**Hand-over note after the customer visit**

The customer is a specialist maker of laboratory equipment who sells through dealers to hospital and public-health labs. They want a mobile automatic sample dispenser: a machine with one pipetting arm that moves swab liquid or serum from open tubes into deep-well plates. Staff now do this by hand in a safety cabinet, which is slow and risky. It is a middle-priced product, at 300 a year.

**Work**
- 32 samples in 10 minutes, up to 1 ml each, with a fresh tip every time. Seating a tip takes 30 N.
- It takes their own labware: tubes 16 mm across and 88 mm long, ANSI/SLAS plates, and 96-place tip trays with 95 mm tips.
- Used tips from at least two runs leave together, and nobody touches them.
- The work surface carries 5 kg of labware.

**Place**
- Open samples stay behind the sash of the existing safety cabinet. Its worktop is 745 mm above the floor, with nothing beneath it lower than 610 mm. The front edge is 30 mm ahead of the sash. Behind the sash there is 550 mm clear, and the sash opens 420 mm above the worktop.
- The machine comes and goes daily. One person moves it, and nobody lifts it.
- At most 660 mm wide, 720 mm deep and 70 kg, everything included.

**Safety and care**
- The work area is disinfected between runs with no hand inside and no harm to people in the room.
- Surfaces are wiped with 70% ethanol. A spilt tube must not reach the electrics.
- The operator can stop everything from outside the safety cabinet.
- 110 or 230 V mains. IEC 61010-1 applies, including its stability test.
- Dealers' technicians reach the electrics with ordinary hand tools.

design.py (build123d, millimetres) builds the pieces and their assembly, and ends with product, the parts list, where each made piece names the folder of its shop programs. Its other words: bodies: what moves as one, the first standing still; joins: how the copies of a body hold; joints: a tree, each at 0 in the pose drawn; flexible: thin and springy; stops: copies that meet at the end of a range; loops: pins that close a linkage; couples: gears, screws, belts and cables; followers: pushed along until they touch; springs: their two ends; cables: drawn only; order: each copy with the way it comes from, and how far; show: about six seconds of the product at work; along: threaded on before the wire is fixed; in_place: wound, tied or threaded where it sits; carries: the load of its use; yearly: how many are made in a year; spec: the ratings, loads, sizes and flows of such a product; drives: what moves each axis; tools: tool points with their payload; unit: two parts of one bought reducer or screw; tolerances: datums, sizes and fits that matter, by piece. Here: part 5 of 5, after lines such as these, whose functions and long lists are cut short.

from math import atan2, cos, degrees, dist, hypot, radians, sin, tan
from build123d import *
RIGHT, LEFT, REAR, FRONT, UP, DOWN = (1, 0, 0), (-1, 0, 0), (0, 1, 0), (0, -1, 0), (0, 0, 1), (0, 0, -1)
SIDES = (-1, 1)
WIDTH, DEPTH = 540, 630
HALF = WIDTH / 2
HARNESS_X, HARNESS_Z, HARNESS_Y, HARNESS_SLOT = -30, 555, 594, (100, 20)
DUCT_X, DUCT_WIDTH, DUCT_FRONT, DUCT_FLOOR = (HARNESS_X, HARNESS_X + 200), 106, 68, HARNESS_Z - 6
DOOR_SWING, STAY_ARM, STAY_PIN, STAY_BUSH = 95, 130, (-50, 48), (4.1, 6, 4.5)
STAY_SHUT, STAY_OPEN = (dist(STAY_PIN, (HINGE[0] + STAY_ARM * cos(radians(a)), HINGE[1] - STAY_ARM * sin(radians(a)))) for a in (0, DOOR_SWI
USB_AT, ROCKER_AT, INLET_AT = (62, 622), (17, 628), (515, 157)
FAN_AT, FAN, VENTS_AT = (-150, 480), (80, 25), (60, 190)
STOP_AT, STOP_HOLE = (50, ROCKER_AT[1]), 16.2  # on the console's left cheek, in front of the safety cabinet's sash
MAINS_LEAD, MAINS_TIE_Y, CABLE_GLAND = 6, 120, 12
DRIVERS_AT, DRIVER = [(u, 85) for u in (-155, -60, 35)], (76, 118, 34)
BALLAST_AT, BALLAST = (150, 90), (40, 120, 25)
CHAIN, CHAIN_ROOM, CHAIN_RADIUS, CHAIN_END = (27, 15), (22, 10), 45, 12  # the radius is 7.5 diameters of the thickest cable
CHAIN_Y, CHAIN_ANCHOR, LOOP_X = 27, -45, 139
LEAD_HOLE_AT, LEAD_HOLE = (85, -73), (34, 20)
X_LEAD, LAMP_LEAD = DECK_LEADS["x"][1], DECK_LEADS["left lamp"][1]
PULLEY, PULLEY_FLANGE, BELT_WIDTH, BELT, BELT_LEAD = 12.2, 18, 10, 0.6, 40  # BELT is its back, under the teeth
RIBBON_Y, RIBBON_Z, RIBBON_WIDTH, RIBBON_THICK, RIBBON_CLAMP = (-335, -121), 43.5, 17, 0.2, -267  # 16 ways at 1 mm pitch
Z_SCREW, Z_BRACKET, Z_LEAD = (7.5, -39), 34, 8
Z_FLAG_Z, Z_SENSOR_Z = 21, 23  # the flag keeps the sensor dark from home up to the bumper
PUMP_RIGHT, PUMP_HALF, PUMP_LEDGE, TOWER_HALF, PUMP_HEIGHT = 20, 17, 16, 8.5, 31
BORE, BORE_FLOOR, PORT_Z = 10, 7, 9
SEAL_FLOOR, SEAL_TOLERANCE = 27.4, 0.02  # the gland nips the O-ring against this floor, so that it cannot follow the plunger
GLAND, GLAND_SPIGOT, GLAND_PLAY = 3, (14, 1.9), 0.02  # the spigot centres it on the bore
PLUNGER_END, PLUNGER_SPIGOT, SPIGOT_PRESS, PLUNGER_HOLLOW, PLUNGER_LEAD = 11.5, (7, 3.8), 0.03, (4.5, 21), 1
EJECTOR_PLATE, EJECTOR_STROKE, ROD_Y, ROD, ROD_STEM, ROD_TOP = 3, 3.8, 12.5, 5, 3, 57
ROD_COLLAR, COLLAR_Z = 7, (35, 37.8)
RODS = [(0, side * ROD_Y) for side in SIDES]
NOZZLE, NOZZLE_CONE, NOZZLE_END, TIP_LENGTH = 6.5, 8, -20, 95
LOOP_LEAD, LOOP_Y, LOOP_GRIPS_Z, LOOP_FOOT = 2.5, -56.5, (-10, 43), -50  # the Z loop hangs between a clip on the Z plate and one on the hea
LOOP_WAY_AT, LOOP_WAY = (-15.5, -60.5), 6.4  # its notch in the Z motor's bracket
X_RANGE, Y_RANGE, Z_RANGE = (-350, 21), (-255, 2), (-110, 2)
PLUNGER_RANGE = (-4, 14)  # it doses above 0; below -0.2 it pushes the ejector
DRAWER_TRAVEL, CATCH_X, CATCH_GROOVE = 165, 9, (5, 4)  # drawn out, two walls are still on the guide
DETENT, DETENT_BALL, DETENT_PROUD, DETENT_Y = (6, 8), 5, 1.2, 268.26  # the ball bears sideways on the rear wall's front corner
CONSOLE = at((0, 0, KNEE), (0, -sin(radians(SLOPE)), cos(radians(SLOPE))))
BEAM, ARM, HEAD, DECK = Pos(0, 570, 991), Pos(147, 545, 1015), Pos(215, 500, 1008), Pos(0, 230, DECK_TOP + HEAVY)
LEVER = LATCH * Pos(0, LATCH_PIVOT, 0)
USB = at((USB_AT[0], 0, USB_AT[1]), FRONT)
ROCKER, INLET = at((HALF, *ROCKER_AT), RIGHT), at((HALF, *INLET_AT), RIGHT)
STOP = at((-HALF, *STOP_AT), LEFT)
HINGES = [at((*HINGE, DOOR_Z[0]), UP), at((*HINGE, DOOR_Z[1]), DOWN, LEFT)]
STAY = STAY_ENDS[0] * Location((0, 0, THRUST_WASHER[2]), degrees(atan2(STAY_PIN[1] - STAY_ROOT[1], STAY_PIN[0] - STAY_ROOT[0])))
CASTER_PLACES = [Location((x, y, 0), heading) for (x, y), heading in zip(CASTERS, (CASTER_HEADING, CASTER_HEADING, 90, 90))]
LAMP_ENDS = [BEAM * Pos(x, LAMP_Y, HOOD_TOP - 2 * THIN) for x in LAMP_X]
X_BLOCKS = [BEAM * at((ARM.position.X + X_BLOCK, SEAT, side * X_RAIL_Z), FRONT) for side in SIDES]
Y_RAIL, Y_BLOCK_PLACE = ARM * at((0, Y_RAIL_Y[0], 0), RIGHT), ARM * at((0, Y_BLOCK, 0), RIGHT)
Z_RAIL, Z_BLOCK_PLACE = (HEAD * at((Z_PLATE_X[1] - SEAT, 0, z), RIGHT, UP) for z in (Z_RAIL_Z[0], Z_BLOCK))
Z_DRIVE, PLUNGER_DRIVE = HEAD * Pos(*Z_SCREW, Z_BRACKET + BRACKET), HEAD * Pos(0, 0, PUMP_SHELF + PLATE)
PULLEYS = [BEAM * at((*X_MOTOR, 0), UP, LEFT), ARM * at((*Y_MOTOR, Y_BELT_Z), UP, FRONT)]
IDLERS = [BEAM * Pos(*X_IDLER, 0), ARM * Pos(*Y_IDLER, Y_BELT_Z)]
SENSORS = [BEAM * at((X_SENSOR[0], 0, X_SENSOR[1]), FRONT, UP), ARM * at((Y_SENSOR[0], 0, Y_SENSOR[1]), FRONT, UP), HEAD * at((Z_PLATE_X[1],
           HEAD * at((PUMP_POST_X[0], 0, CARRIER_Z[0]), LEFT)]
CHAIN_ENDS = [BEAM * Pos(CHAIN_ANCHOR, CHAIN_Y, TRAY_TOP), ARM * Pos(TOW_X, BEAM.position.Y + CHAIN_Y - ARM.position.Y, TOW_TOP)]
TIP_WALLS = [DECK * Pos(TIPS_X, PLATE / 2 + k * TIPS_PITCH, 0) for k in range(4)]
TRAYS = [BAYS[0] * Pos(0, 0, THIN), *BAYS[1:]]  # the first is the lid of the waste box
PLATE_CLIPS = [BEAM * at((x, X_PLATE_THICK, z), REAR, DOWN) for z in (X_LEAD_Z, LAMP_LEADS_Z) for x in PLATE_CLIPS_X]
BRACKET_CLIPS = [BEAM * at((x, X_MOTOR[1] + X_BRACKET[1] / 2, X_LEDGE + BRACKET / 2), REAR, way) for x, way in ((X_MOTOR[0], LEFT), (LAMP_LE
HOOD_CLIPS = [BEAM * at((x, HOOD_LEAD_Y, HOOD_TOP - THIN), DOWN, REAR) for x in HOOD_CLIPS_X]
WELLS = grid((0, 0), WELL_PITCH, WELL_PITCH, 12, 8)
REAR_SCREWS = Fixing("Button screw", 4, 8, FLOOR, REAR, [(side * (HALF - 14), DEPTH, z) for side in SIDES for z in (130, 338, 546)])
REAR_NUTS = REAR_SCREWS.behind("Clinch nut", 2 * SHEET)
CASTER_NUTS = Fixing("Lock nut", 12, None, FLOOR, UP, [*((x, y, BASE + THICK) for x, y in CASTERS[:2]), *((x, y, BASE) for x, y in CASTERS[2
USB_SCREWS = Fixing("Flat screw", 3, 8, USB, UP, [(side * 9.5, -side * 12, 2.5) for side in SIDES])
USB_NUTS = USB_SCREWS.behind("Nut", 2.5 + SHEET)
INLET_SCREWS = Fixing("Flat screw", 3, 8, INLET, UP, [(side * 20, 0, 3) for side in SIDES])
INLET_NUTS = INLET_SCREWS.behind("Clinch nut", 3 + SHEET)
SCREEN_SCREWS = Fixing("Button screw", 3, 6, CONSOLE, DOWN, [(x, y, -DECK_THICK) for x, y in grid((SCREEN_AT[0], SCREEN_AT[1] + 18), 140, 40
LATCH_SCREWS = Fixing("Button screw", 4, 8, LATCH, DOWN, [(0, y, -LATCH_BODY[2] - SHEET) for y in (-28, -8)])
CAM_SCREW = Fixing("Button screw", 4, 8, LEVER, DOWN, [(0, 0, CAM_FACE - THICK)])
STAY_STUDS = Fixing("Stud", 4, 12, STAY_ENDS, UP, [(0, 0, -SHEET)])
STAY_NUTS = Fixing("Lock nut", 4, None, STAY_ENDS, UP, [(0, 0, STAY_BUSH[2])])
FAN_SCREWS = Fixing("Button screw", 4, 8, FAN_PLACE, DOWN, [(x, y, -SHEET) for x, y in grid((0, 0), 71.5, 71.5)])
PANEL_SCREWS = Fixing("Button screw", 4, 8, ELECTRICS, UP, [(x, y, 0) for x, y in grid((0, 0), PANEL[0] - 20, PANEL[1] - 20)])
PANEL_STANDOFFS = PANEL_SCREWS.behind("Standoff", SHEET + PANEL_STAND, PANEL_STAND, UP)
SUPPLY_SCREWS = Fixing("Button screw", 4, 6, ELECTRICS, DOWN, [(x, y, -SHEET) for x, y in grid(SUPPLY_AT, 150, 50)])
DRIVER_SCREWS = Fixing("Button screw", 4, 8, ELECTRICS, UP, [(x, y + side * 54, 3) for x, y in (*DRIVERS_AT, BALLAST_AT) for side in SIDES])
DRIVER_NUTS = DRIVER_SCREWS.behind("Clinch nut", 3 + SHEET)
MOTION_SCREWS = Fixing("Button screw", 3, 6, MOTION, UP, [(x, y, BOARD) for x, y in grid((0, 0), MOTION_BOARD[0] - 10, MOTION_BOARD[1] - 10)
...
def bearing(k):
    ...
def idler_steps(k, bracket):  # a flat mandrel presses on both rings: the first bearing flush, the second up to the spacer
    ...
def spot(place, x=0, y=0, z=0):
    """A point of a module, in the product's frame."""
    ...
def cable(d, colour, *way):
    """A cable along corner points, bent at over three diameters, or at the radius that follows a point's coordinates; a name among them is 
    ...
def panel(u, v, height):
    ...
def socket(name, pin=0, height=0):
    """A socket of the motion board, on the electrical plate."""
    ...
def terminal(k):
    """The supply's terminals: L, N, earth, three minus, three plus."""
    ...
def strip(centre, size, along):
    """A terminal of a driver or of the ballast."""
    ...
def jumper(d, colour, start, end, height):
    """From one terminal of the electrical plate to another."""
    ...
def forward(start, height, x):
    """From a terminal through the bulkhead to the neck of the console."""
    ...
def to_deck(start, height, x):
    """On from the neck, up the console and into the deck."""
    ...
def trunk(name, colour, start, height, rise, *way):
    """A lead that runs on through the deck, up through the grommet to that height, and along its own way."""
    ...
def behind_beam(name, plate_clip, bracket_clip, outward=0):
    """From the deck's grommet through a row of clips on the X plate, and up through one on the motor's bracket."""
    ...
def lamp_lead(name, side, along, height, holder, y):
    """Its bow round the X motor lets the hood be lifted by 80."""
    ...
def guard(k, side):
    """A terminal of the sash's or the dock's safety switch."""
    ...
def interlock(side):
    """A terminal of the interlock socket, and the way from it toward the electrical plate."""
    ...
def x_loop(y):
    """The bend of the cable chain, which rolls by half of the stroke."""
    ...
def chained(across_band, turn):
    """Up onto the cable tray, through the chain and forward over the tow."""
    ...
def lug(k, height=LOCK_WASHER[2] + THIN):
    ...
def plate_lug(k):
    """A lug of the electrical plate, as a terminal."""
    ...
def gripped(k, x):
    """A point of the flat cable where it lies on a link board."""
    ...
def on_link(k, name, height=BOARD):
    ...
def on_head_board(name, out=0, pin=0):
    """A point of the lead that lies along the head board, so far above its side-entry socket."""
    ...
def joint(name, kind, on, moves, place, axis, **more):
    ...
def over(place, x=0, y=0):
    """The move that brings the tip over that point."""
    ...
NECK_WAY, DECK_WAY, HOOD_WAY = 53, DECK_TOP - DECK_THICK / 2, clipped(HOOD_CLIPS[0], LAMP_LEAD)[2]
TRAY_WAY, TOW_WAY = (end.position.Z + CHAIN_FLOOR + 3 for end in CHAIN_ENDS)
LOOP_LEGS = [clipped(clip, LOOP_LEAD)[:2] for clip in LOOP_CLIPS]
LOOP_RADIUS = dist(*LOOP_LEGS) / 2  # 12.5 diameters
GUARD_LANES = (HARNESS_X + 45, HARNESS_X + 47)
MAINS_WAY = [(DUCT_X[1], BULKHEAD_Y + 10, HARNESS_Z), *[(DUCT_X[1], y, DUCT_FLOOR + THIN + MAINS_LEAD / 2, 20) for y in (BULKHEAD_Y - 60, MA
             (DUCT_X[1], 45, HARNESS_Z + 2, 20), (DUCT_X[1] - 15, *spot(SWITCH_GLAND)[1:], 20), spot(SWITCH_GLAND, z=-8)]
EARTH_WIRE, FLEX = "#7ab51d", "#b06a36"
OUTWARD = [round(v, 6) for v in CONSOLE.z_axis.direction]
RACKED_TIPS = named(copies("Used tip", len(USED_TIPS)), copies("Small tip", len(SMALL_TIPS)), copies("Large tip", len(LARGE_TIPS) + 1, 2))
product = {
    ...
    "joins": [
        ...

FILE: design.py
        *joined("press", "Arm web", WEB_DOWELS),
        *joined("press", "Y beam", BEAM_DOWEL),
        *joined("press", "Y carriage", Z_PLATE_DOWELS),
        *joined("press", "Z motor bracket", Z_BRACKET_DOWELS),
        *joined("press", "Z slide", Z_FLAG, PUMP_DOWELS),
        *joined("press", "Pump post", PLUNGER_STOP),
        *joined("press", "Plunger carrier", "Plunger"),
        *joined("press", "Detent block", "Detent"),
        *joined("press", "Locating plate", RACK_PINS),
        *joined("press", "Idler-1", copies("Bearing outer ring", 2)),
        *joined("press", "Idler-2", copies("Bearing outer ring", 4, 3)),
        *joined("press", "Z foot", "Bearing outer ring-5"),  # on the bench; the foot then slides onto the lead screw's journal without force
        *[[plug, motor, "press"] for plug, motor in zip(copies("Motor plug", 4), named("X motor", "Y motor", "Z motor", "Plunger motor"))],  # held by their friction locks
        *joined("press", "Motor plug-1", "Plug hood"),
        *joined("snap", "Right wall", "Mains switch"),
        *joined("snap", "Deck sheet", "Safety switch-1"),
        *joined("snap", "Under sheet", "Safety switch-2"),
        *joined("snap", "Waste box", "Yellow tip tray-1"),
        *joined("glue", "Deck sheet", "Nameplate"),
        *joined("glue", "Rack plate-1", "Rack mat"),  # with silicone adhesive; the fingers lie free over the notches
        *[[edging, duct, "glue"] for edging, duct in zip(copies("Duct edging", 2), copies("Cable duct", 2))],
        *joined("tie", "Cable tray", "Cable tie-1"),
        *joined("tie", "Cable tow", "Cable tie-2"),
        *joined("tie", "Cable duct-2", "Duct tie"),
        *joined("rests", "Locating plate", "Rack base"),
        *joined("rests", "Deck sheet", "Drip tray"),
        *joined("rests", "Tip stand frame", "Waste box", "Yellow tip tray-2", "Blue tip tray"),
        *joined("rests", "Yellow tip tray-1", copies("Used tip", len(USED_TIPS))),
        *joined("rests", "Yellow tip tray-2", copies("Small tip", len(SMALL_TIPS))),
        *joined("rests", "Blue tip tray", copies("Large tip", len(LARGE_TIPS) + 1, 2)),
        *joined("rests", "Plate stand top", "Well plate"),
        *joined("rests", "Reagent rack", copies("Cryotube", len(CRYOTUBES))),
        *joined("rests", "Rack base", copies("Sample tube", len(TUBES))),
        *[[sample, tube, "rests"] for sample, tube in zip(copies("Sample", len(TUBES)), copies("Sample tube", len(TUBES)))],
    ],
    "joints": [
        joint("x", "slide", "frame", "arm", X_BLOCKS[1], RIGHT, range=X_RANGE),
        joint("y", "slide", "arm", "head", Y_BLOCK_PLACE, REAR, range=Y_RANGE),
        joint("z", "slide", "head", "pipette", Z_BLOCK_PLACE, UP, range=Z_RANGE),
        joint("plunger", "slide", "pipette", "plunger", HEAD * Pos(0, 0, PUMP_HEIGHT), UP, range=PLUNGER_RANGE, after={"tip": NOZZLE_CONE + 1}),  # the tip stays on above 0; below, the ejector strips it
        joint("ejector", "slide", "pipette", "ejector", HEAD, UP, range=(-EJECTOR_STROKE, 0)),
        joint("tip", "slide", "pipette", "tip", MOUNTED_TIP, DOWN, range=(0, NOZZLE_CONE + 1), comes_out=True, holds_by=named("Large tip", "Nozzle")),
        joint("x rotor", "hinge", "frame", "x rotor", PULLEYS[0], UP),
        joint("y rotor", "hinge", "arm", "y rotor", PULLEYS[1], UP),
        joint("z rotor", "hinge", "head", "z rotor", Z_DRIVE, UP),
        joint("plunger rotor", "hinge", "pipette", "plunger rotor", PLUNGER_DRIVE, UP),
        joint("x idler", "hinge", "frame", "x idler", IDLERS[0], UP),
        joint("y idler", "hinge", "arm", "y idler", IDLERS[1], UP),
        joint("tip stand", "slide", "frame", "tip stand", TIP_WALLS[2], FRONT, range=(0, DRAWER_TRAVEL), holds_by=named("Detent ball", "Tip stand wall-3")),
        joint("detent", "slide", "frame", "detent", BALL, RIGHT, range=(-DETENT_PROUD, 0.4)),
        joint("door", "hinge", "frame", "door", HINGES[0], DOWN, range=(0, DOOR_SWING), after={"latch": 90}),
        joint("stay", "hinge", "door", "stay", STAY, UP),
        joint("latch", "hinge", "door", "latch", LEVER, REAR, holds_by=named("Latch housing", "Latch lever")),  # it turns 90 degrees, between stops of its own
        *[joint(f"swivel {k}", "hinge", "frame", f"caster {k}", place * Pos(0, 0, 70), UP) for k, place in enumerate(CASTER_PLACES[:2], 1)],
        *[joint(f"wheel {k}", "hinge", f"caster {k}" if k < 3 else "frame", f"wheel {k}", place, place.z_axis.direction) for k, place in enumerate(AXLES, 1)],
    ],
    "stops": [
        {"joint": "door", "at": 0, "between": named("Door", "Keeper")},
        {"joint": "door", "at": DOOR_SWING, "between": named("Door stay", "Stay bush-2")},
        {"joint": "plunger", "at": PLUNGER_RANGE[0], "between": named("Plunger carrier", "Gland")},
        {"joint": "plunger", "at": PLUNGER_RANGE[1], "between": named("Plunger carrier", PLUNGER_STOP)},
        {"joint": "tip stand", "at": 0, "between": named("Tip stand front", "Tip stand guide")},
        {"joint": "tip stand", "at": DRAWER_TRAVEL, "between": named(CATCH_SCREW, "Tip stand guide")},
        {"joint": "ejector", "at": 0, "between": named("Ejector", "Nozzle")},
    ],
    "loops": [{"between": ["stay", "frame"], "type": "slot", "at": spot(STAY, STAY_SHUT), "axis": list(UP), "along": [round(v, 6) for v in STAY.x_axis.direction]}],
    "couples": [
        {"follows": "x rotor", "drive": "x", "ratio": 360 / BELT_LEAD, "between": named("X pulley", "X belt jaw"), "belt": "X belt-1"},
        {"follows": "y rotor", "drive": "y", "ratio": 360 / BELT_LEAD, "between": named("Y pulley", "Y belt jaw"), "belt": "Y belt-1"},
        {"follows": "x idler", "drive": "x rotor", "between": named("Idler-1", "X pulley"), "belt": "X belt-1"},
        {"follows": "y idler", "drive": "y rotor", "between": named("Idler-2", "Y pulley"), "belt": "Y belt-1"},
        {"follows": "z rotor", "drive": "z", "ratio": -360 / Z_LEAD, "between": named("Z lead screw", "Z nut"), "unit": True},
        {"follows": "plunger rotor", "drive": "plunger", "ratio": -360 / PLUNGER_LEAD, "between": named("Plunger lead screw", "Plunger nut"), "unit": True},
    ],
    "followers": [{"joint": "ejector", "between": named("Ejector rod", "Plunger carrier"), "toward": 1},
                  {"joint": "detent", "between": named("Detent ball", "Tip stand wall-3"), "toward": 1}],
    "springs": [{"copy": f"Ejector spring-{k}", "from": ["pipette", spot(HEAD, *rod, PUMP_LEDGE)], "to": ["ejector", spot(HEAD, *rod, COLLAR_Z[0])]} for k, rod in enumerate(RODS, 1)],
    # Peak is the holding torque over the pulley's pitch radius, or through the screw at its efficiency; rated is what is left at speed.
    # To seat a tip, the controller stops 2 above it, sets the Z driver's current limit over RS-485 to 0.2 of its 1 A (30 N), reads that back, and goes on at 5 mm/s.
    # The driver's following error tells where the nozzle stalls: more than 2 short of the seat is a high or missed tip, and it backs off.
    "drives": [
        {"joint": "x", "by": named("X motor", "X motor shaft"), "rated": 70, "peak": 140, "speed": 400},
        {"joint": "y", "by": named("Y motor", "Y motor shaft"), "rated": 35, "peak": 70, "speed": 300},
        {"joint": "z", "by": named("Z motor", "Z lead screw"), "rated": 60, "peak": 150, "speed": 150},
        {"joint": "plunger", "by": named("Plunger motor", "Plunger lead screw"), "rated": 120, "peak": 250, "speed": 6},
    ],
    "tools": [{"on": "Nozzle-1", "at": spot(HEAD, z=NOZZLE_END), "payload_kg": 0.002}],  # one tip with 1 ml

    # Rails
    #   mains 110/230 V, 2 A, double-insulated with sleeved receptacles: fused inlet, rocker in the live core, supply
    #     The rocker's two cores cross the cupboard in one sheath, tied in the duct and gripped by the gland of the switch cover
    #   earth, each wire on a stud of its own: inlet to cabinet, cabinet to electrical plate, and from there to supply, door, rear panel and gantry
    #   24 V from the supply to the motion board, fused 8 A; behind 1.5 A: touch computer 0.35 A, fan 0.1 A, relay coils, 5 V converter
    #   24 V motor rail, 7 A peak, through two 8 A relays in series: X, Y and Z drivers; behind 1 A: flat cable and head board, 0.7 A; behind 1.5 A and the guard relay: lamp driver, 1 A
    #     A third relay with the charging resistor lies across the second. The stop button breaks all coils, so two open contacts lie in each path
    #     The controller reads the rail behind each contact, and closes them again only after a reset on the screen
    #   5 V, 1 A from the motion board: its controller and the home sensors, the Z sensor behind 0.25 A; the head board makes its own 5 V, also for the pressure sensor
    # X, Y and Z motors with their encoders (4 cores and 3 screened pairs): drivers 1, 2 and 3; Y and Z through the cable chain, Z on through link boards and flat cable
    # Plunger motor, its home sensor and the pressure sensor: head board, on RS-485 through cable chain, flat cable and Z loop
    # X, Y and Z home sensors, stop button, fan and lamp driver: motion board; the Z sensor shares the head's cable
    # Step, direction, enable and alarm: motion board to each driver; driver 3 is on RS-485 too
    # The UV lamp's guard relay hangs on three contacts in series: the switch under the deck, over its coded actuator on the safety cabinet's worktop (docked); the switch in the deck's top,
    #   under its actuator on the sash (sash down on the deck); and, at the interlock socket, the contacts of the cabinet's blanks that shut the sash opening on both sides of the deck
    "cables": [
        cable(2.5, "brown", spot(INLET, -8, 0, -36), spot(INLET, -8, 0, -48), (HALF - 48, 545, 230), (DUCT_X[1] + 5, 545, HARNESS_Z), *MAINS_WAY, spot(ROCKER, 0, -7, -38), spot(ROCKER, 0, -7, -26)),
        cable(2.5, "brown", *forward(terminal(0), 50, DUCT_X[1] - 5)[:-1], *MAINS_WAY, spot(ROCKER, 0, 7, -38), spot(ROCKER, 0, 7, -26)),
        cable(MAINS_LEAD, "black", *MAINS_WAY),  # the sheath of the two cores above, which lie side by side in it
        cable(2.5, "blue", spot(INLET, 8, 0, -36), spot(INLET, 8, 0, -70), panel(*terminal(1)[:2], 42), panel(*terminal(1))),
        cable(2.5, EARTH_WIRE, spot(INLET, 0, 8, -36), spot(INLET, 0, 8, -52), lug(6, 30), lug(6)),
        cable(2.5, EARTH_WIRE, lug(7), lug(7, 40), lug(1, 30), lug(1)),
        cable(2.5, EARTH_WIRE, lug(2), lug(2, 75), (200, 560, 130), (200, 600, 130), lug(9, 25), lug(9)),
        jumper(2.5, EARTH_WIRE, plate_lug(3), terminal(2), 38),
        cable(2.5, EARTH_WIRE, *forward(plate_lug(4), 120, HARNESS_X - 46.5)[:-1], (HARNESS_X - 46.5, 62, HARNESS_Z), (-150, 62, HARNESS_Z), (-170, 62, 470), "door", lug(8, 30), lug(8)),
        trunk("earth", EARTH_WIRE, plate_lug(5), 112, lug(10)[2], lug(10)),
        jumper(3, "red", terminal(7), socket("supply", -2.5, 13), 42),
        jumper(3, "black", terminal(4), socket("supply", 2.5, 13), 46),
        jumper(6, "grey", socket("motors"), strip(DRIVERS_AT[2], DRIVER, -38), 72),
        *[jumper(6, "grey", strip(a, DRIVER, -30), strip(b, DRIVER, -38), 48) for a, b in zip(DRIVERS_AT[1:], DRIVERS_AT)],
        *[jumper(4, "grey", socket(axis), strip(driver, DRIVER, -10), height) for axis, driver, height in zip("xyz", DRIVERS_AT, (64, 58, 52))],
        jumper(3, "grey", socket("z link"), strip(DRIVERS_AT[2], DRIVER, 8), 38),
        *[jumper(1.5, colour, socket("lamp", 1.25 * side), strip(BALLAST_AT, BALLAST, -32.5 - 2.5 * side), 36 - 2 * side) for side, colour in zip(SIDES, ("red", "black"))],
        cable(1.5, "yellow", *to_deck(socket("guard", -1), 125, GUARD_LANES[1]), (GUARD_LANES[1], *guard(0, -1)[1:]), guard(0, -1)),
        cable(1.5, "yellow", guard(0, 1), (GUARD_LANES[1], *guard(0, 1)[1:]), (GUARD_LANES[1], *guard(1, -1)[1:]), guard(1, -1)),
        cable(1.5, "yellow", *interlock(-1), *to_deck(socket("guard"), 116, GUARD_LANES[0])[1:], (GUARD_LANES[0], *guard(1, 1)[1:]), guard(1, 1)),
        cable(1.5, "yellow", *interlock(1), panel(*socket("guard", 1)[:2], 60), panel(*socket("guard", 1))),
        cable(3, "black", panel(*socket("fan")), panel(*socket("fan")[:2], 130), (FAN_AT[0], DEPTH - 18, FAN_AT[1] - 70), (FAN_AT[0], DEPTH - 18, FAN_AT[1] - FAN[0] / 2)),
        cable(5, "grey", *forward(socket("screen"), 104, HARNESS_X + 170), spot(CONSOLE, HARNESS_X + 170, 44, -22)),
        cable(4, "black", spot(USB, z=-22), (USB_AT[0], NECK_WAY, USB_AT[1]), spot(CONSOLE, USB_AT[0], 44, -22)),
        *[cable(1.5, "red", *forward(socket("stop", side * 1.25), 96 + 2 * side, HARNESS_X - 43 - side), (HARNESS_X - 43 - side, STOP_AT[0], STOP_AT[1] - 3 * side), spot(STOP, 0, 3 * side, -18))
          for side in SIDES],
        trunk("x", "black", strip(DRIVERS_AT[0], DRIVER, 30), 80, 830, *behind_beam("x", PLATE_CLIPS[0], BRACKET_CLIPS[0]), spot(PLUGS[0], 4.8, 0, -3.5)),
        trunk("x home", "grey", socket("x home"), 88, 921, *[spot(BEAM, LEAD_HOLE_AT[0] + 12, y, -70) for y in (24, -8)], spot(SENSORS[0], 5, 22, 6), spot(SENSORS[0], 5, 3, 4)),
        lamp_lead("left lamp", -1, 25, 104, LAMP_ENDS[0], HOOD_CLIPS[0].position.Y),
        lamp_lead("right lamp", 1, 35, 96, LAMP_ENDS[1], HOOD_CLIPS[0].position.Y - LAMP_LEAD),
        trunk("y", "black", strip(DRIVERS_AT[1], DRIVER, 30), 70, 830, *chained(1, 94), (94, 470, TOW_WAY), spot(PLUGS[1], 45), spot(PLUGS[1], 5)),
        trunk("z", "black", strip(DRIVERS_AT[2], DRIVER, 30), 60, 830, *chained(7.5, 88), (88, on_link(0, "motor")[1], TOW_WAY), on_link(0, "motor", 26), on_link(0, "motor")),
        trunk("head", "black", socket("head"), 50, 830, *chained(-5, 99.5), (99.5, on_link(0, "head")[1], TOW_WAY), on_link(0, "head", 20), on_link(0, "head")),
        cable(1, "grey", "arm", on_link(0, "head"), on_link(0, "head", 14), on_link(0, "home", 14), on_link(0, "home")),  # the sixth core of the cable above
        trunk("y home", "grey", socket("y home"), 44, 830, *chained(-9, 103.5), (103.5, 562, TOW_WAY), (171, 562, TOW_WAY), (171, 532, TOW_WAY), spot(SENSORS[1], 24, 0, 6.5), spot(SENSORS[1], 6.5, 0, 6.5)),
        *[cable(2.5, "black", (spot(CHAIN_ENDS[0], CHAIN_END / 2)[0], y, TRAY_WAY), *x_loop(y), (spot(CHAIN_ENDS[1], CHAIN_END / 2)[0], y, TOW_WAY))
          for y in (BEAM.position.Y + CHAIN_Y + side * (CHAIN[0] + CHAIN_ROOM[0]) / 4 for side in SIDES)],
        cable(RIBBON_THICK, FLEX, "arm", gripped(0, 0), gripped(0, -30), spot(ARM, -40, RIBBON_Y[0] + 30, RIBBON_Z), spot(ARM, -20, RIBBON_Y[0] - 5, RIBBON_Z), spot(RIBBON, 0.2, RIBBON_Y[0] - 5),
              spot(RIBBON, 0.2, RIBBON_Y[0])),
        # The Y loop: a half turn of radius 9 behind the head's grip
        cable(RIBBON_THICK, FLEX, "arm", spot(RIBBON, 0.2, RIBBON_Y[1]), "head", (spot(RIBBON, 0.2)[0], *gripped(1, -24)[1:], 9), (*gripped(1, -24), 9), gripped(1, 0)),
        cable(3, "black", "head", on_link(1, "motor"), on_link(1, "motor", 10), spot(HEAD, -49, -6, 92), spot(HEAD, -18, -6, 92), spot(HEAD, -22, -28, 102), spot(HEAD, 45, -28, 102), spot(PLUGS[2], 18), spot(PLUGS[2], 5)),
        # The Z loop, a high-flex lead: its foot rolls down by half the stroke, and stays inside the cover
        cable(LOOP_LEAD, "grey", "head", on_link(1, "head"), on_link(1, "head", 12), spot(HEAD, -48, -10, 92), spot(HEAD, -18, -10, 92), spot(HEAD, -20, -45, 80),
              *[spot(HEAD, LOOP_WAY_AT[0], LOOP_WAY_AT[1] + 1.5, z) for z in (60, 24)], (*LOOP_LEGS[0], HEAD.position.Z + 4),
              *[(*leg, HEAD.position.Z + LOOP_FOOT, LOOP_RADIUS) for leg in LOOP_LEGS], "pipette", (*LOOP_LEGS[1], on_head_board("link")[2]), on_head_board("link")),
        cable(1.5, "grey", "head", on_link(1, "home"), on_link(1, "home", 12), spot(HEAD, -51, 1, 95), spot(HEAD, -21, 1, 91), spot(HEAD, -22, -14, 80), spot(HEAD, -22, -14, Z_SENSOR_Z), spot(SENSORS[2], 12, 0, 1.5)),
        *[cable(1, colour, "pipette", spot(PLUGS[3], 5, pin), (*on_head_board("motor", pin=pin)[:2], PLUGS[3].position.Z), on_head_board("motor", pin=pin))
          for colour, pin in zip(("black", "green", "red", "blue"), (-3, -1, 1, 3))],
        cable(1.5, "grey", "pipette", spot(PRESSURE, z=10), (*on_head_board("pressure")[:2], PRESSURE.position.Z), on_head_board("pressure")),
        cable(1.5, "grey", "pipette", spot(SENSORS[3], 12, 0, 1.5), spot(SENSORS[3], 18, 0, 1.5), spot(HEAD, 22, 18, 53), spot(HEAD, 29, 18, 60), spot(HEAD, 29, 13, 73),
              on_head_board("home", 17.5), on_head_board("home")),
    ],
    # The set screws and all screws of rails, drives, arm and head go in with medium threadlocker.
    "order": [
        first("Base pan"),
        put(DOWN, 20, copies("Caster pad", 2)),
        *bench("stay bracket", UP, 30, first("Stay bracket"), drive(STAY_STUDS, slice(1, 2))),
        *bench("bulkhead", UP, 40, first("Bulkhead"), drive(PANEL_STANDOFFS), drive(EARTH_STUDS, slice(5, 7))),
        *bench("left side", LEFT, 60, first("Left wall"), drive(REAR_NUTS, slice(3)), put(RIGHT, 40, "Cantilever-1")),
        *bench("right side", RIGHT, 60, first("Right wall"), drive(REAR_NUTS, slice(3, 6)), drive(INLET_NUTS), drive(SWITCH_STUDS), put(LEFT, 40, "Cantilever-2"), put(LEFT, 40, "Keeper")),
        *bench("front", FRONT, 80, first("Front frame"), put(DOWN, 30, "Sill"), put(REAR, 30, copies("Hinge bracket", 2))),
        *bench("deck", UP, 150, first("Deck sheet"), drive(LOCATING_NUTS), put(DOWN, 40, copies("Deck rib", 2)), put(DOWN, 40, copies("Gantry pad", 2))),
        put(REAR, 600, "Under sheet"),
        {"group": "top", "steps": [first("Cabinet top"), put(DOWN, 30, copies("Cable duct", 2))]},
        {"put": ["@top"], "path": [[0, 0, 60], [0, DEPTH, 0]]},
        put(DOWN, 20, "Caster strap"),
        *[put(DOWN, 40, [f"Caster {part}-{k}" for part in ("stem", "fork", "axle", "wheel")]) for k in (1, 2)],
        *[put(DOWN, 40, [f"Fixed caster {part}-{k}" for part in ("fork", "axle", "wheel")]) for k in (1, 2)],
        {"put": CASTER_NUTS.copies[:2], "path": [[0, 0, 60], [0, -100, 0]]},
        {"put": CASTER_NUTS.copies[2:], "path": [[0, 0, 60], [0, 200, 0]]},
        put(REAR, 20, copies("Harness grommet", 2)),
        put(FRONT, 90, copies("Duct edging", 2)),
        *earthed(7, 6, 200),
        put(UP, 20, "Deck grommet"),
        put(UP, 30, "Safety switch-1"),
        put(DOWN, 30, "Safety switch-2"),
        put(LEFT, 30, "Stop button"),
        {"put": named("Stop button nut"), "path": [[100, 0, 0], [0, 0, -120], [0, -100, 0]]},
        put(RIGHT, 50, "Mains inlet"),
        drive(INLET_SCREWS),
        put(RIGHT, 40, "Mains switch"),
        {"group": "switch cover", "steps": [first("Switch cover"), put(LEFT, 20, "Cable gland"), put(RIGHT, 60, "Cable gland nut")]},
        {"put": ["@switch cover"], "path": [[-60, 0, 0], [0, 0, -120], [0, -100, 0]]},  # it slides along the lead, and the gland is drawn tight last
        {"put": SWITCH_NUTS.copies, "path": [[-120, 0, 0], [0, 0, -120], [0, -100, 0]]},
        {"put": named("Duct tie"), "in_place": "tied"},
        put(FRONT, 40, "USB socket"),
        drive(USB_SCREWS),
        {"put": USB_NUTS.copies, "path": [[0, 30, 0], [0, 0, -100], [0, -80, 0]]},
        put(OUTWARD, 50, "Touch computer", "Touch display"),
        drive(SCREEN_SCREWS),
        put(OUTWARD, 10, "Nameplate"),
        put(FRONT, 60, "Thrust washer-1"),
        *bench("door", FRONT, 60, first("Door"), drive(STAY_STUDS, slice(1)), drive(EARTH_STUDS, slice(7, 8)), *earthed(8),
               put(FRONT, 40, "Latch housing", "Latch lever"), put(REAR, 30, "Latch clamp"), drive(LATCH_SCREWS)),
        *[from_the_rear(hinge, (0, 0, lift), f"Hinge pin-{k}") for k, hinge, lift in zip((1, 2), HINGES, (15, -15))],
        *[from_the_rear(hinge, (0, 20, 0), f"E-clip-{k}") for k, hinge in enumerate(HINGES, 1)],
        *[from_the_rear(STAY * Pos(STAY_OPEN / 2, 0, 0), (0, 0, 30), things)
          for things in (copies("Stay bush", 2), copies("Thrust washer", 3, 2), "Door stay", copies("Thrust washer", 5, 4), STAY_NUTS)],
        from_the_rear(LEVER, (0, 20, 0), "Latch cam"),
        from_the_rear(LEVER, (0, 20, 0), CAM_SCREW),
        *bench("electrics", REAR, 200, first("Electrical plate"), drive(DRIVER_NUTS), drive(MOTION_STANDOFFS), drive(EARTH_STUDS, slice(5)), put(REAR, 20, "Power supply"), drive(SUPPLY_SCREWS),
               put(REAR, 40, copies("Stepper driver", 3), "Lamp driver"), drive(DRIVER_SCREWS), put(REAR, 40, "Motion board"), drive(MOTION_SCREWS), *earthed(5, 1)),
        drive(PANEL_SCREWS),
        *bench("rear panel", REAR, 50, first("Rear panel"), drive(EARTH_STUDS, slice(8, 9)), *earthed(9), put(FRONT, 20, "Fan"), drive(FAN_SCREWS),
               put(REAR, 20, "Interlock socket"), put(FRONT, 20, "Interlock socket nut")),
        drive(REAR_SCREWS),
        *[step for k in (1, 2) for step in bench(f"upright {k}", UP, 20, first(f"Upright-{k}"), drive(FOOT_DOWELS, slice(k - 1, k)), drive(X_PLATE_DOWELS, slice(k - 1, k)))],
        drive(FOOT_SCREWS, travel=60),
        *bench("rear beam", FRONT, 100, first("X plate"), put(FRONT, 20, "Plate grommet"), put(FRONT, 20, "X rail-1", "X block-1"), put(FRONT, 20, "X rail-2", "X block-2"),
               *screw_rail(X_RAIL_SCREWS, 8, "X block-1", (-100, 0, 0), (0, 11)), *screw_rail(X_RAIL_SCREWS, 8, "X block-2", (-100, 0, 0), (11, 22)), drive(X_BUMPERS),
               put(UP, 50, "X motor bracket"), drive(X_BRACKET_SCREWS), put(FRONT, 20, "Home sensor-1"), drive(X_SENSOR_SCREWS), put(FRONT, 20, "Blanking strip"), drive(STRIP_SCREWS),
               put(FRONT, 20, "Clamp plate"), drive(CLAMP_PLATE_SCREW),
               put(REAR, 20, "Jack block"), drive(JACK_BLOCK_SCREWS), drive(JACK_SCREW), *earthed(10)),
        *[drive(screws, travel=80) for screws in X_PLATE_SCREWS],
        {"group": "detent", "steps": [first("Detent block"), put(RIGHT, 20, "Detent", "Detent ball")]},
        *bench("work deck", UP, 300, first("Locating plate"), drive(RACK_PINS), put(UP, 20, copies("Plate stand end", 2)), drive(WALL_SCREWS),
               put(UP, 20, "Plate stand top"), drive(STAND_TOP_SCREWS), put(UP, 90, "Plate stand side"), drive(STAND_SIDE_SCREWS), put(UP, 60, "Reagent rack"), drive(REAGENT_SCREWS),
               put(UP, 20, "Tip stand guide"), drive(GUIDE_SCREWS), put(UP, 20, ["@detent"]), drive(DETENT_SCREWS),
               *[step for k in (2, 1) for step in (put(UP, 30, f"Plate nest-{k}"), drive(NEST_SCREWS, slice(2 * k - 2, 2 * k)), put(UP, 30, f"Nest clip-{k}"), drive(NEST_CLIP_SCREWS, slice(k - 1, k)))]),
        drive(LOCATING_SCREWS),  # a bead of silicone sealant round the plate's edges, its cut-out and these screws keeps spills out
        *bench("x drive", UP, 60, first("X motor", "X motor shaft"), put(DOWN, 30, "X pulley"), drive(X_SET_SCREW), put(REAR, 10, "Motor plug-1"), put(REAR, 10, "Plug hood")),
        drive(X_MOTOR_SCREWS),
        *bench("x idler", REAR, 40, *idler_steps(1, "X idler bracket")),
        drive(X_TENSION_WASHERS),
        drive(X_TENSION_SCREWS),
        *bench("x clamp", FRONT, 40, first("X belt block"), put(REAR, 20, "X belt jaw"), drive(X_JAW_SCREWS)),
        {"put": named("X belt"), "in_place": "threaded"},  # on both belts, jaw and tension screws are drawn tight only after this
        *bench("cable tray", REAR, 50, first("Cable tray"), drive(CHAIN_NUTS, slice(2)), put(UP, 20, "Chain end-1"), drive(CHAIN_SCREWS, slice(2))),
        drive(TRAY_SCREWS),
        put(REAR, 50, "Chain guard"),
        drive(GUARD_SCREWS),
        *bench("x carriage", FRONT, 40, first("Arm web"), drive(WEB_DOWELS), put(REAR, 20, "X carriage"), drive(WEB_SCREWS), put(FRONT, 20, "Home sensor-2"), drive(Y_SENSOR_SCREWS)),
        drive(X_BLOCK_SCREWS),
        drive(BELT_BLOCK_SCREWS),
        put(FRONT, 30, "X flag"),
        drive(X_FLAG_SCREWS),
        {"group": "y idler", "steps": idler_steps(2, "Y idler slide")},
        {"group": "y beam", "steps": [first("Y beam"), drive(BEAM_DOWEL), put(RIGHT, 20, "Y rail", "Y block"), *screw_rail(Y_RAIL_SCREWS, 9, "Y block", (0, -100, 0)), drive(Y_BUMPERS),
                                      put(UP, 20, ["@y idler"]), drive(Y_TENSION_WASHERS), drive(Y_TENSION_SCREWS)]},
        {"put": ["@y beam"], "path": [[6, 0, 0], [0, -100, 0]]},
        drive(BEAM_SCREWS),
        drive(ARM_LINK_POSTS),
        put(LEFT, 50, "Link board-1"),
        put(LEFT, 50, "Ribbon grip-1"),
        drive(ARM_LINK_SCREWS),
        *bench("y drive", UP, 50, first("Y motor", "Y motor shaft"), put(DOWN, 30, "Y pulley"), drive(Y_SET_SCREW), put(DOWN, 40, "Y motor plate"), drive(Y_MOTOR_SCREWS), put(FRONT, 10, "Motor plug-2")),
        drive(Y_PLATE_SCREW),
        *bench("cable tow", UP, 70, first("Cable tow"), drive(CHAIN_NUTS, slice(2, 4)), put(UP, 20, "Chain end-2"), drive(CHAIN_SCREWS, slice(2, 4))),
        drive(TOW_SCREWS),
        {"put": copies("Cable tie", 2), "in_place": "tied"},
        *bench("y carriage", RIGHT, 60, first("Y carriage"), drive(Z_PLATE_DOWELS), put(DOWN, 10, "Y flag"), drive(Y_FLAG_SCREWS), put(LEFT, 10, "Y belt jaw"), drive(Y_JAW_SCREWS)),
        drive(Y_BLOCK_SCREWS),
        {"put": named("Y belt"), "in_place": "threaded"},
        {"group": "z bracket", "steps": [first("Z motor bracket"), drive(Z_BRACKET_DOWELS)]},
        *bench("z plate", RIGHT, 40, first("Z plate"), put(RIGHT, 20, "Z rail", "Z block"), *screw_rail(Z_RAIL_SCREWS, 5, "Z block", (0, 0, -80)), drive(Z_BUMPERS),
               put(RIGHT, 20, "Head grommet"), put(RIGHT, 20, "Home sensor-3"), drive(Z_SENSOR_SCREWS), put(RIGHT, 20, ["@z bracket"]), drive(Z_BRACKET_SCREWS),
               drive(HEAD_LINK_POSTS), put(LEFT, 20, "Head link board"), put(LEFT, 20, "Ribbon grip-2"), drive(HEAD_LINK_SCREWS), put(RIGHT, 20, "Loop P-clip-1"), drive(FIXED_GRIP_SCREW)),
        drive(Z_PLATE_SCREWS),
        *bench("z slide", RIGHT, 80, first("Z slide"), drive(Z_FLAG), drive(PUMP_DOWELS), put(RIGHT, 20, "Nut arm"), drive(NUT_ARM_SCREWS)),
        drive(Z_BLOCK_SCREWS),
        put(UP, 160, "Z motor", "Z lead screw", "Z nut"),
        drive(Z_MOTOR_SCREWS),
        drive(Z_NUT_SCREWS),
        *bench("z foot", DOWN, 20, first("Z foot"), put(UP, 20, bearing(5))),
        drive(Z_FOOT_SCREWS),
        {"group": "plunger", "steps": [first("Plunger carrier"), put(DOWN, 10, "Plunger")]},
        {"group": "plunger drive", "steps": [first("Plunger motor", "Plunger lead screw", "Plunger nut"), put(DOWN, 40, "Pump shelf"), drive(PLUNGER_MOTOR_SCREWS),
                                             put(DOWN, 20, ["@plunger"]), drive(PLUNGER_NUT_SCREWS)]},
        {"group": "pump post", "steps": [first("Pump post"), drive(PLUNGER_STOP), put(LEFT, 20, "Home sensor-4"), drive(PLUNGER_SENSOR_SCREWS)]},
        *bench("pump", RIGHT, 80, first("Pump block"), put(UP, 10, "Plunger O-ring"), put(UP, 10, "Gland"), drive(GLAND_SCREWS),
               put(DOWN, 10, "Nozzle O-ring"), put(DOWN, 15, "Nozzle"),  # the ring is rolled onto the nozzle's neck first
               put(RIGHT, 15, "Pressure sensor"), put(UP, 30, copies("Ejector spring", 2)), put(UP, 45, copies("Ejector rod", 2)), put(DOWN, 30, "Ejector"), drive(EJECTOR_SCREWS),
               put(UP, 50, ["@plunger drive"]), put(RIGHT, 30, ["@pump post"]), drive(PUMP_POST_SCREWS), drive(SHELF_SCREWS),  # the plunger in its gland centres the shelf
               put(DOWN, 15, "Large tip")),  # the robot picks up its own tip
        drive(PUMP_SCREWS),
        drive(HEAD_BOARD_POSTS),
        *bench("head board", RIGHT, 20, first("Head board"), drive(MOVING_GRIP_SCREW), put(RIGHT, 20, "Loop P-clip-2"), drive(MOVING_GRIP_NUT)),
        drive(HEAD_BOARD_SCREWS),
        put(RIGHT, 15, "Motor plug-3", "Motor plug-4"),
        *bench("head cover", RIGHT, 100, first("Head cover"), put(UP, 10, "Head lid")),
        *[drive(screws) for screws in HEAD_SCREWS],
        *bench("arm tray", FRONT, 360, first("Arm tray"), put(FRONT, 10, "Arm cap")),
        drive(ARM_TRAY_SCREWS),
        {"group": "ribbon clamp", "steps": [first("Ribbon clamp"), put(LEFT, 20, copies("Ribbon pad", 2))]},

        *bench("arm lid", UP, 60, first("Arm lid"), drive(ARM_LID_NUTS), drive(RIBBON_NUTS), put(RIGHT, 10, "Ribbon"), put(RIGHT, 20, ["@ribbon clamp"]), drive(RIBBON_SCREWS)),
        drive(ARM_LID_SCREWS),
        {"group": "lamp", "steps": [first("UV lamp"), put(LEFT, 15, "Lamp holder-1"), put(RIGHT, 15, "Lamp holder-2")]},
        put(REAR, 50, copies("Beam P-clip", len(PLATE_CLIPS + BRACKET_CLIPS))),
        drive(PLATE_CLIP_SCREWS),
        drive(BRACKET_CLIP_SCREWS),
        put(REAR, 60, "Rear cover"),
        *[drive(screws, slice(2)) for screws in COVER_SCREWS],
        *bench("hood", UP, 80, first("Hood"), *[drive(nuts) for nuts in (*HOOD_NUTS, HOOD_LIP_NUTS, HOOD_STUDS)], put(DOWN, 80, "Lamp reflector"), put(DOWN, 80, ["@lamp"]), drive(LAMP_HOLDER_SCREWS),
               put(DOWN, 80, copies("Hood P-clip", len(HOOD_CLIPS))), drive(HOOD_CLIP_NUTS)),
        *[drive(screws, slice(2, 3)) for screws in COVER_SCREWS],
        drive(HOOD_LIP_SCREWS),
        put(REAR, 20, "Hand hole grommet-1"),
        put(DOWN, 20, copies("Hand hole grommet", 3, 2), copies("Key hole grommet", 4)),
        *bench("tube rack", UP, 60, first("Rack base"), drive(RACK_LOWER_POSTS), put(UP, 20, "Rack plate-1"), put(UP, 20, "Rack mat"), drive(RACK_UPPER_POSTS), put(UP, 20, "Rack plate-2"), drive(RACK_SCREWS)),
        put(UP, 100, "Drip tray"),
        {"group": "waste", "steps": [first("Waste box"), put(UP, 20, "Yellow tip tray-1")]},
        {"group": "tip stand", "steps": [first("Tip stand front"), put(FRONT, 20, "Handle"), drive(HANDLE_SCREWS), put(UP, 20, "Tip stand frame"), put(DOWN, 20, copies("Tip stand wall", 3)),
                                         drive(TIP_FRAME_SCREWS), put(RIGHT, 20, copies("Clip", 3)), drive(TRAY_CLIP_SCREWS), put(UP, 100, ["@waste"]),
                                         put(UP, 30, "Yellow tip tray-2", "Blue tip tray"), put(UP, 100, RACKED_TIPS)]},
        pushed("Detent ball", (-1, 0, 0), put(FRONT, 300, ["@tip stand"])),
        {"put": CATCH_SCREW.copies, "path": [[0, 0, 16], [0, 20, 0], [150, 0, 0]]},
        put(UP, 40, "Well plate"),
        put(UP, 40, copies("Cryotube", len(CRYOTUBES))),
        put(UP, 60, copies("Sample tube", len(TUBES))),
        put(UP, 100, copies("Sample", len(TUBES))),
    ],
    "show": [
        {"move": over(TUBES[1]), "seconds": 1.3},
        {"move": {"z": -55}, "seconds": 0.5},
        {"move": {"plunger": 5}, "seconds": 0.9},
        {"move": {"z": 0}, "seconds": 0.5},
        {"move": over(WELL_PLATE, *WELLS[8]), "seconds": 0.6},
        {"move": {"z": -35}, "seconds": 0.3},
        {"move": {"plunger": 0}, "seconds": 0.9},
        {"move": {"z": 0}, "seconds": 0.3},
        {"move": over(TRAYS[0], *WELLS[len(USED_TIPS)]), "seconds": 0.5},
        {"move": {"z": -98.5}, "seconds": 0.8},  # the used tip goes down into the waste box before it is stripped
        {"move": {"plunger": PLUNGER_RANGE[0], "tip": 2.5}, "seconds": 0.7},
        {"move": {"z": -92, "tip": 9}, "seconds": 0.2},
    ],
    "tolerances": {  # the two faces that hold the plunger's O-ring endways
        "Pump block": {"features": [{"at": [BORE / 2 + 0.6, 0, SEAL_FLOOR], "place": SEAL_TOLERANCE}]},
        "Gland": {"features": [{"at": [BORE / 2 + 0.6, 0, -GLAND_SPIGOT[1]], "place": SEAL_TOLERANCE}]},
    },
    "carries": [{"on": ["Locating plate-1"], "newtons": 50}],
    "spec": {"size": [650, 645, 1113], "grams": 56600, "volts": 230, "watts": 200, "loads": [{"on": "Nozzle-1", "newtons": 30, "way": list(UP), "at": spot(HEAD, z=NOZZLE_END)}]},
}
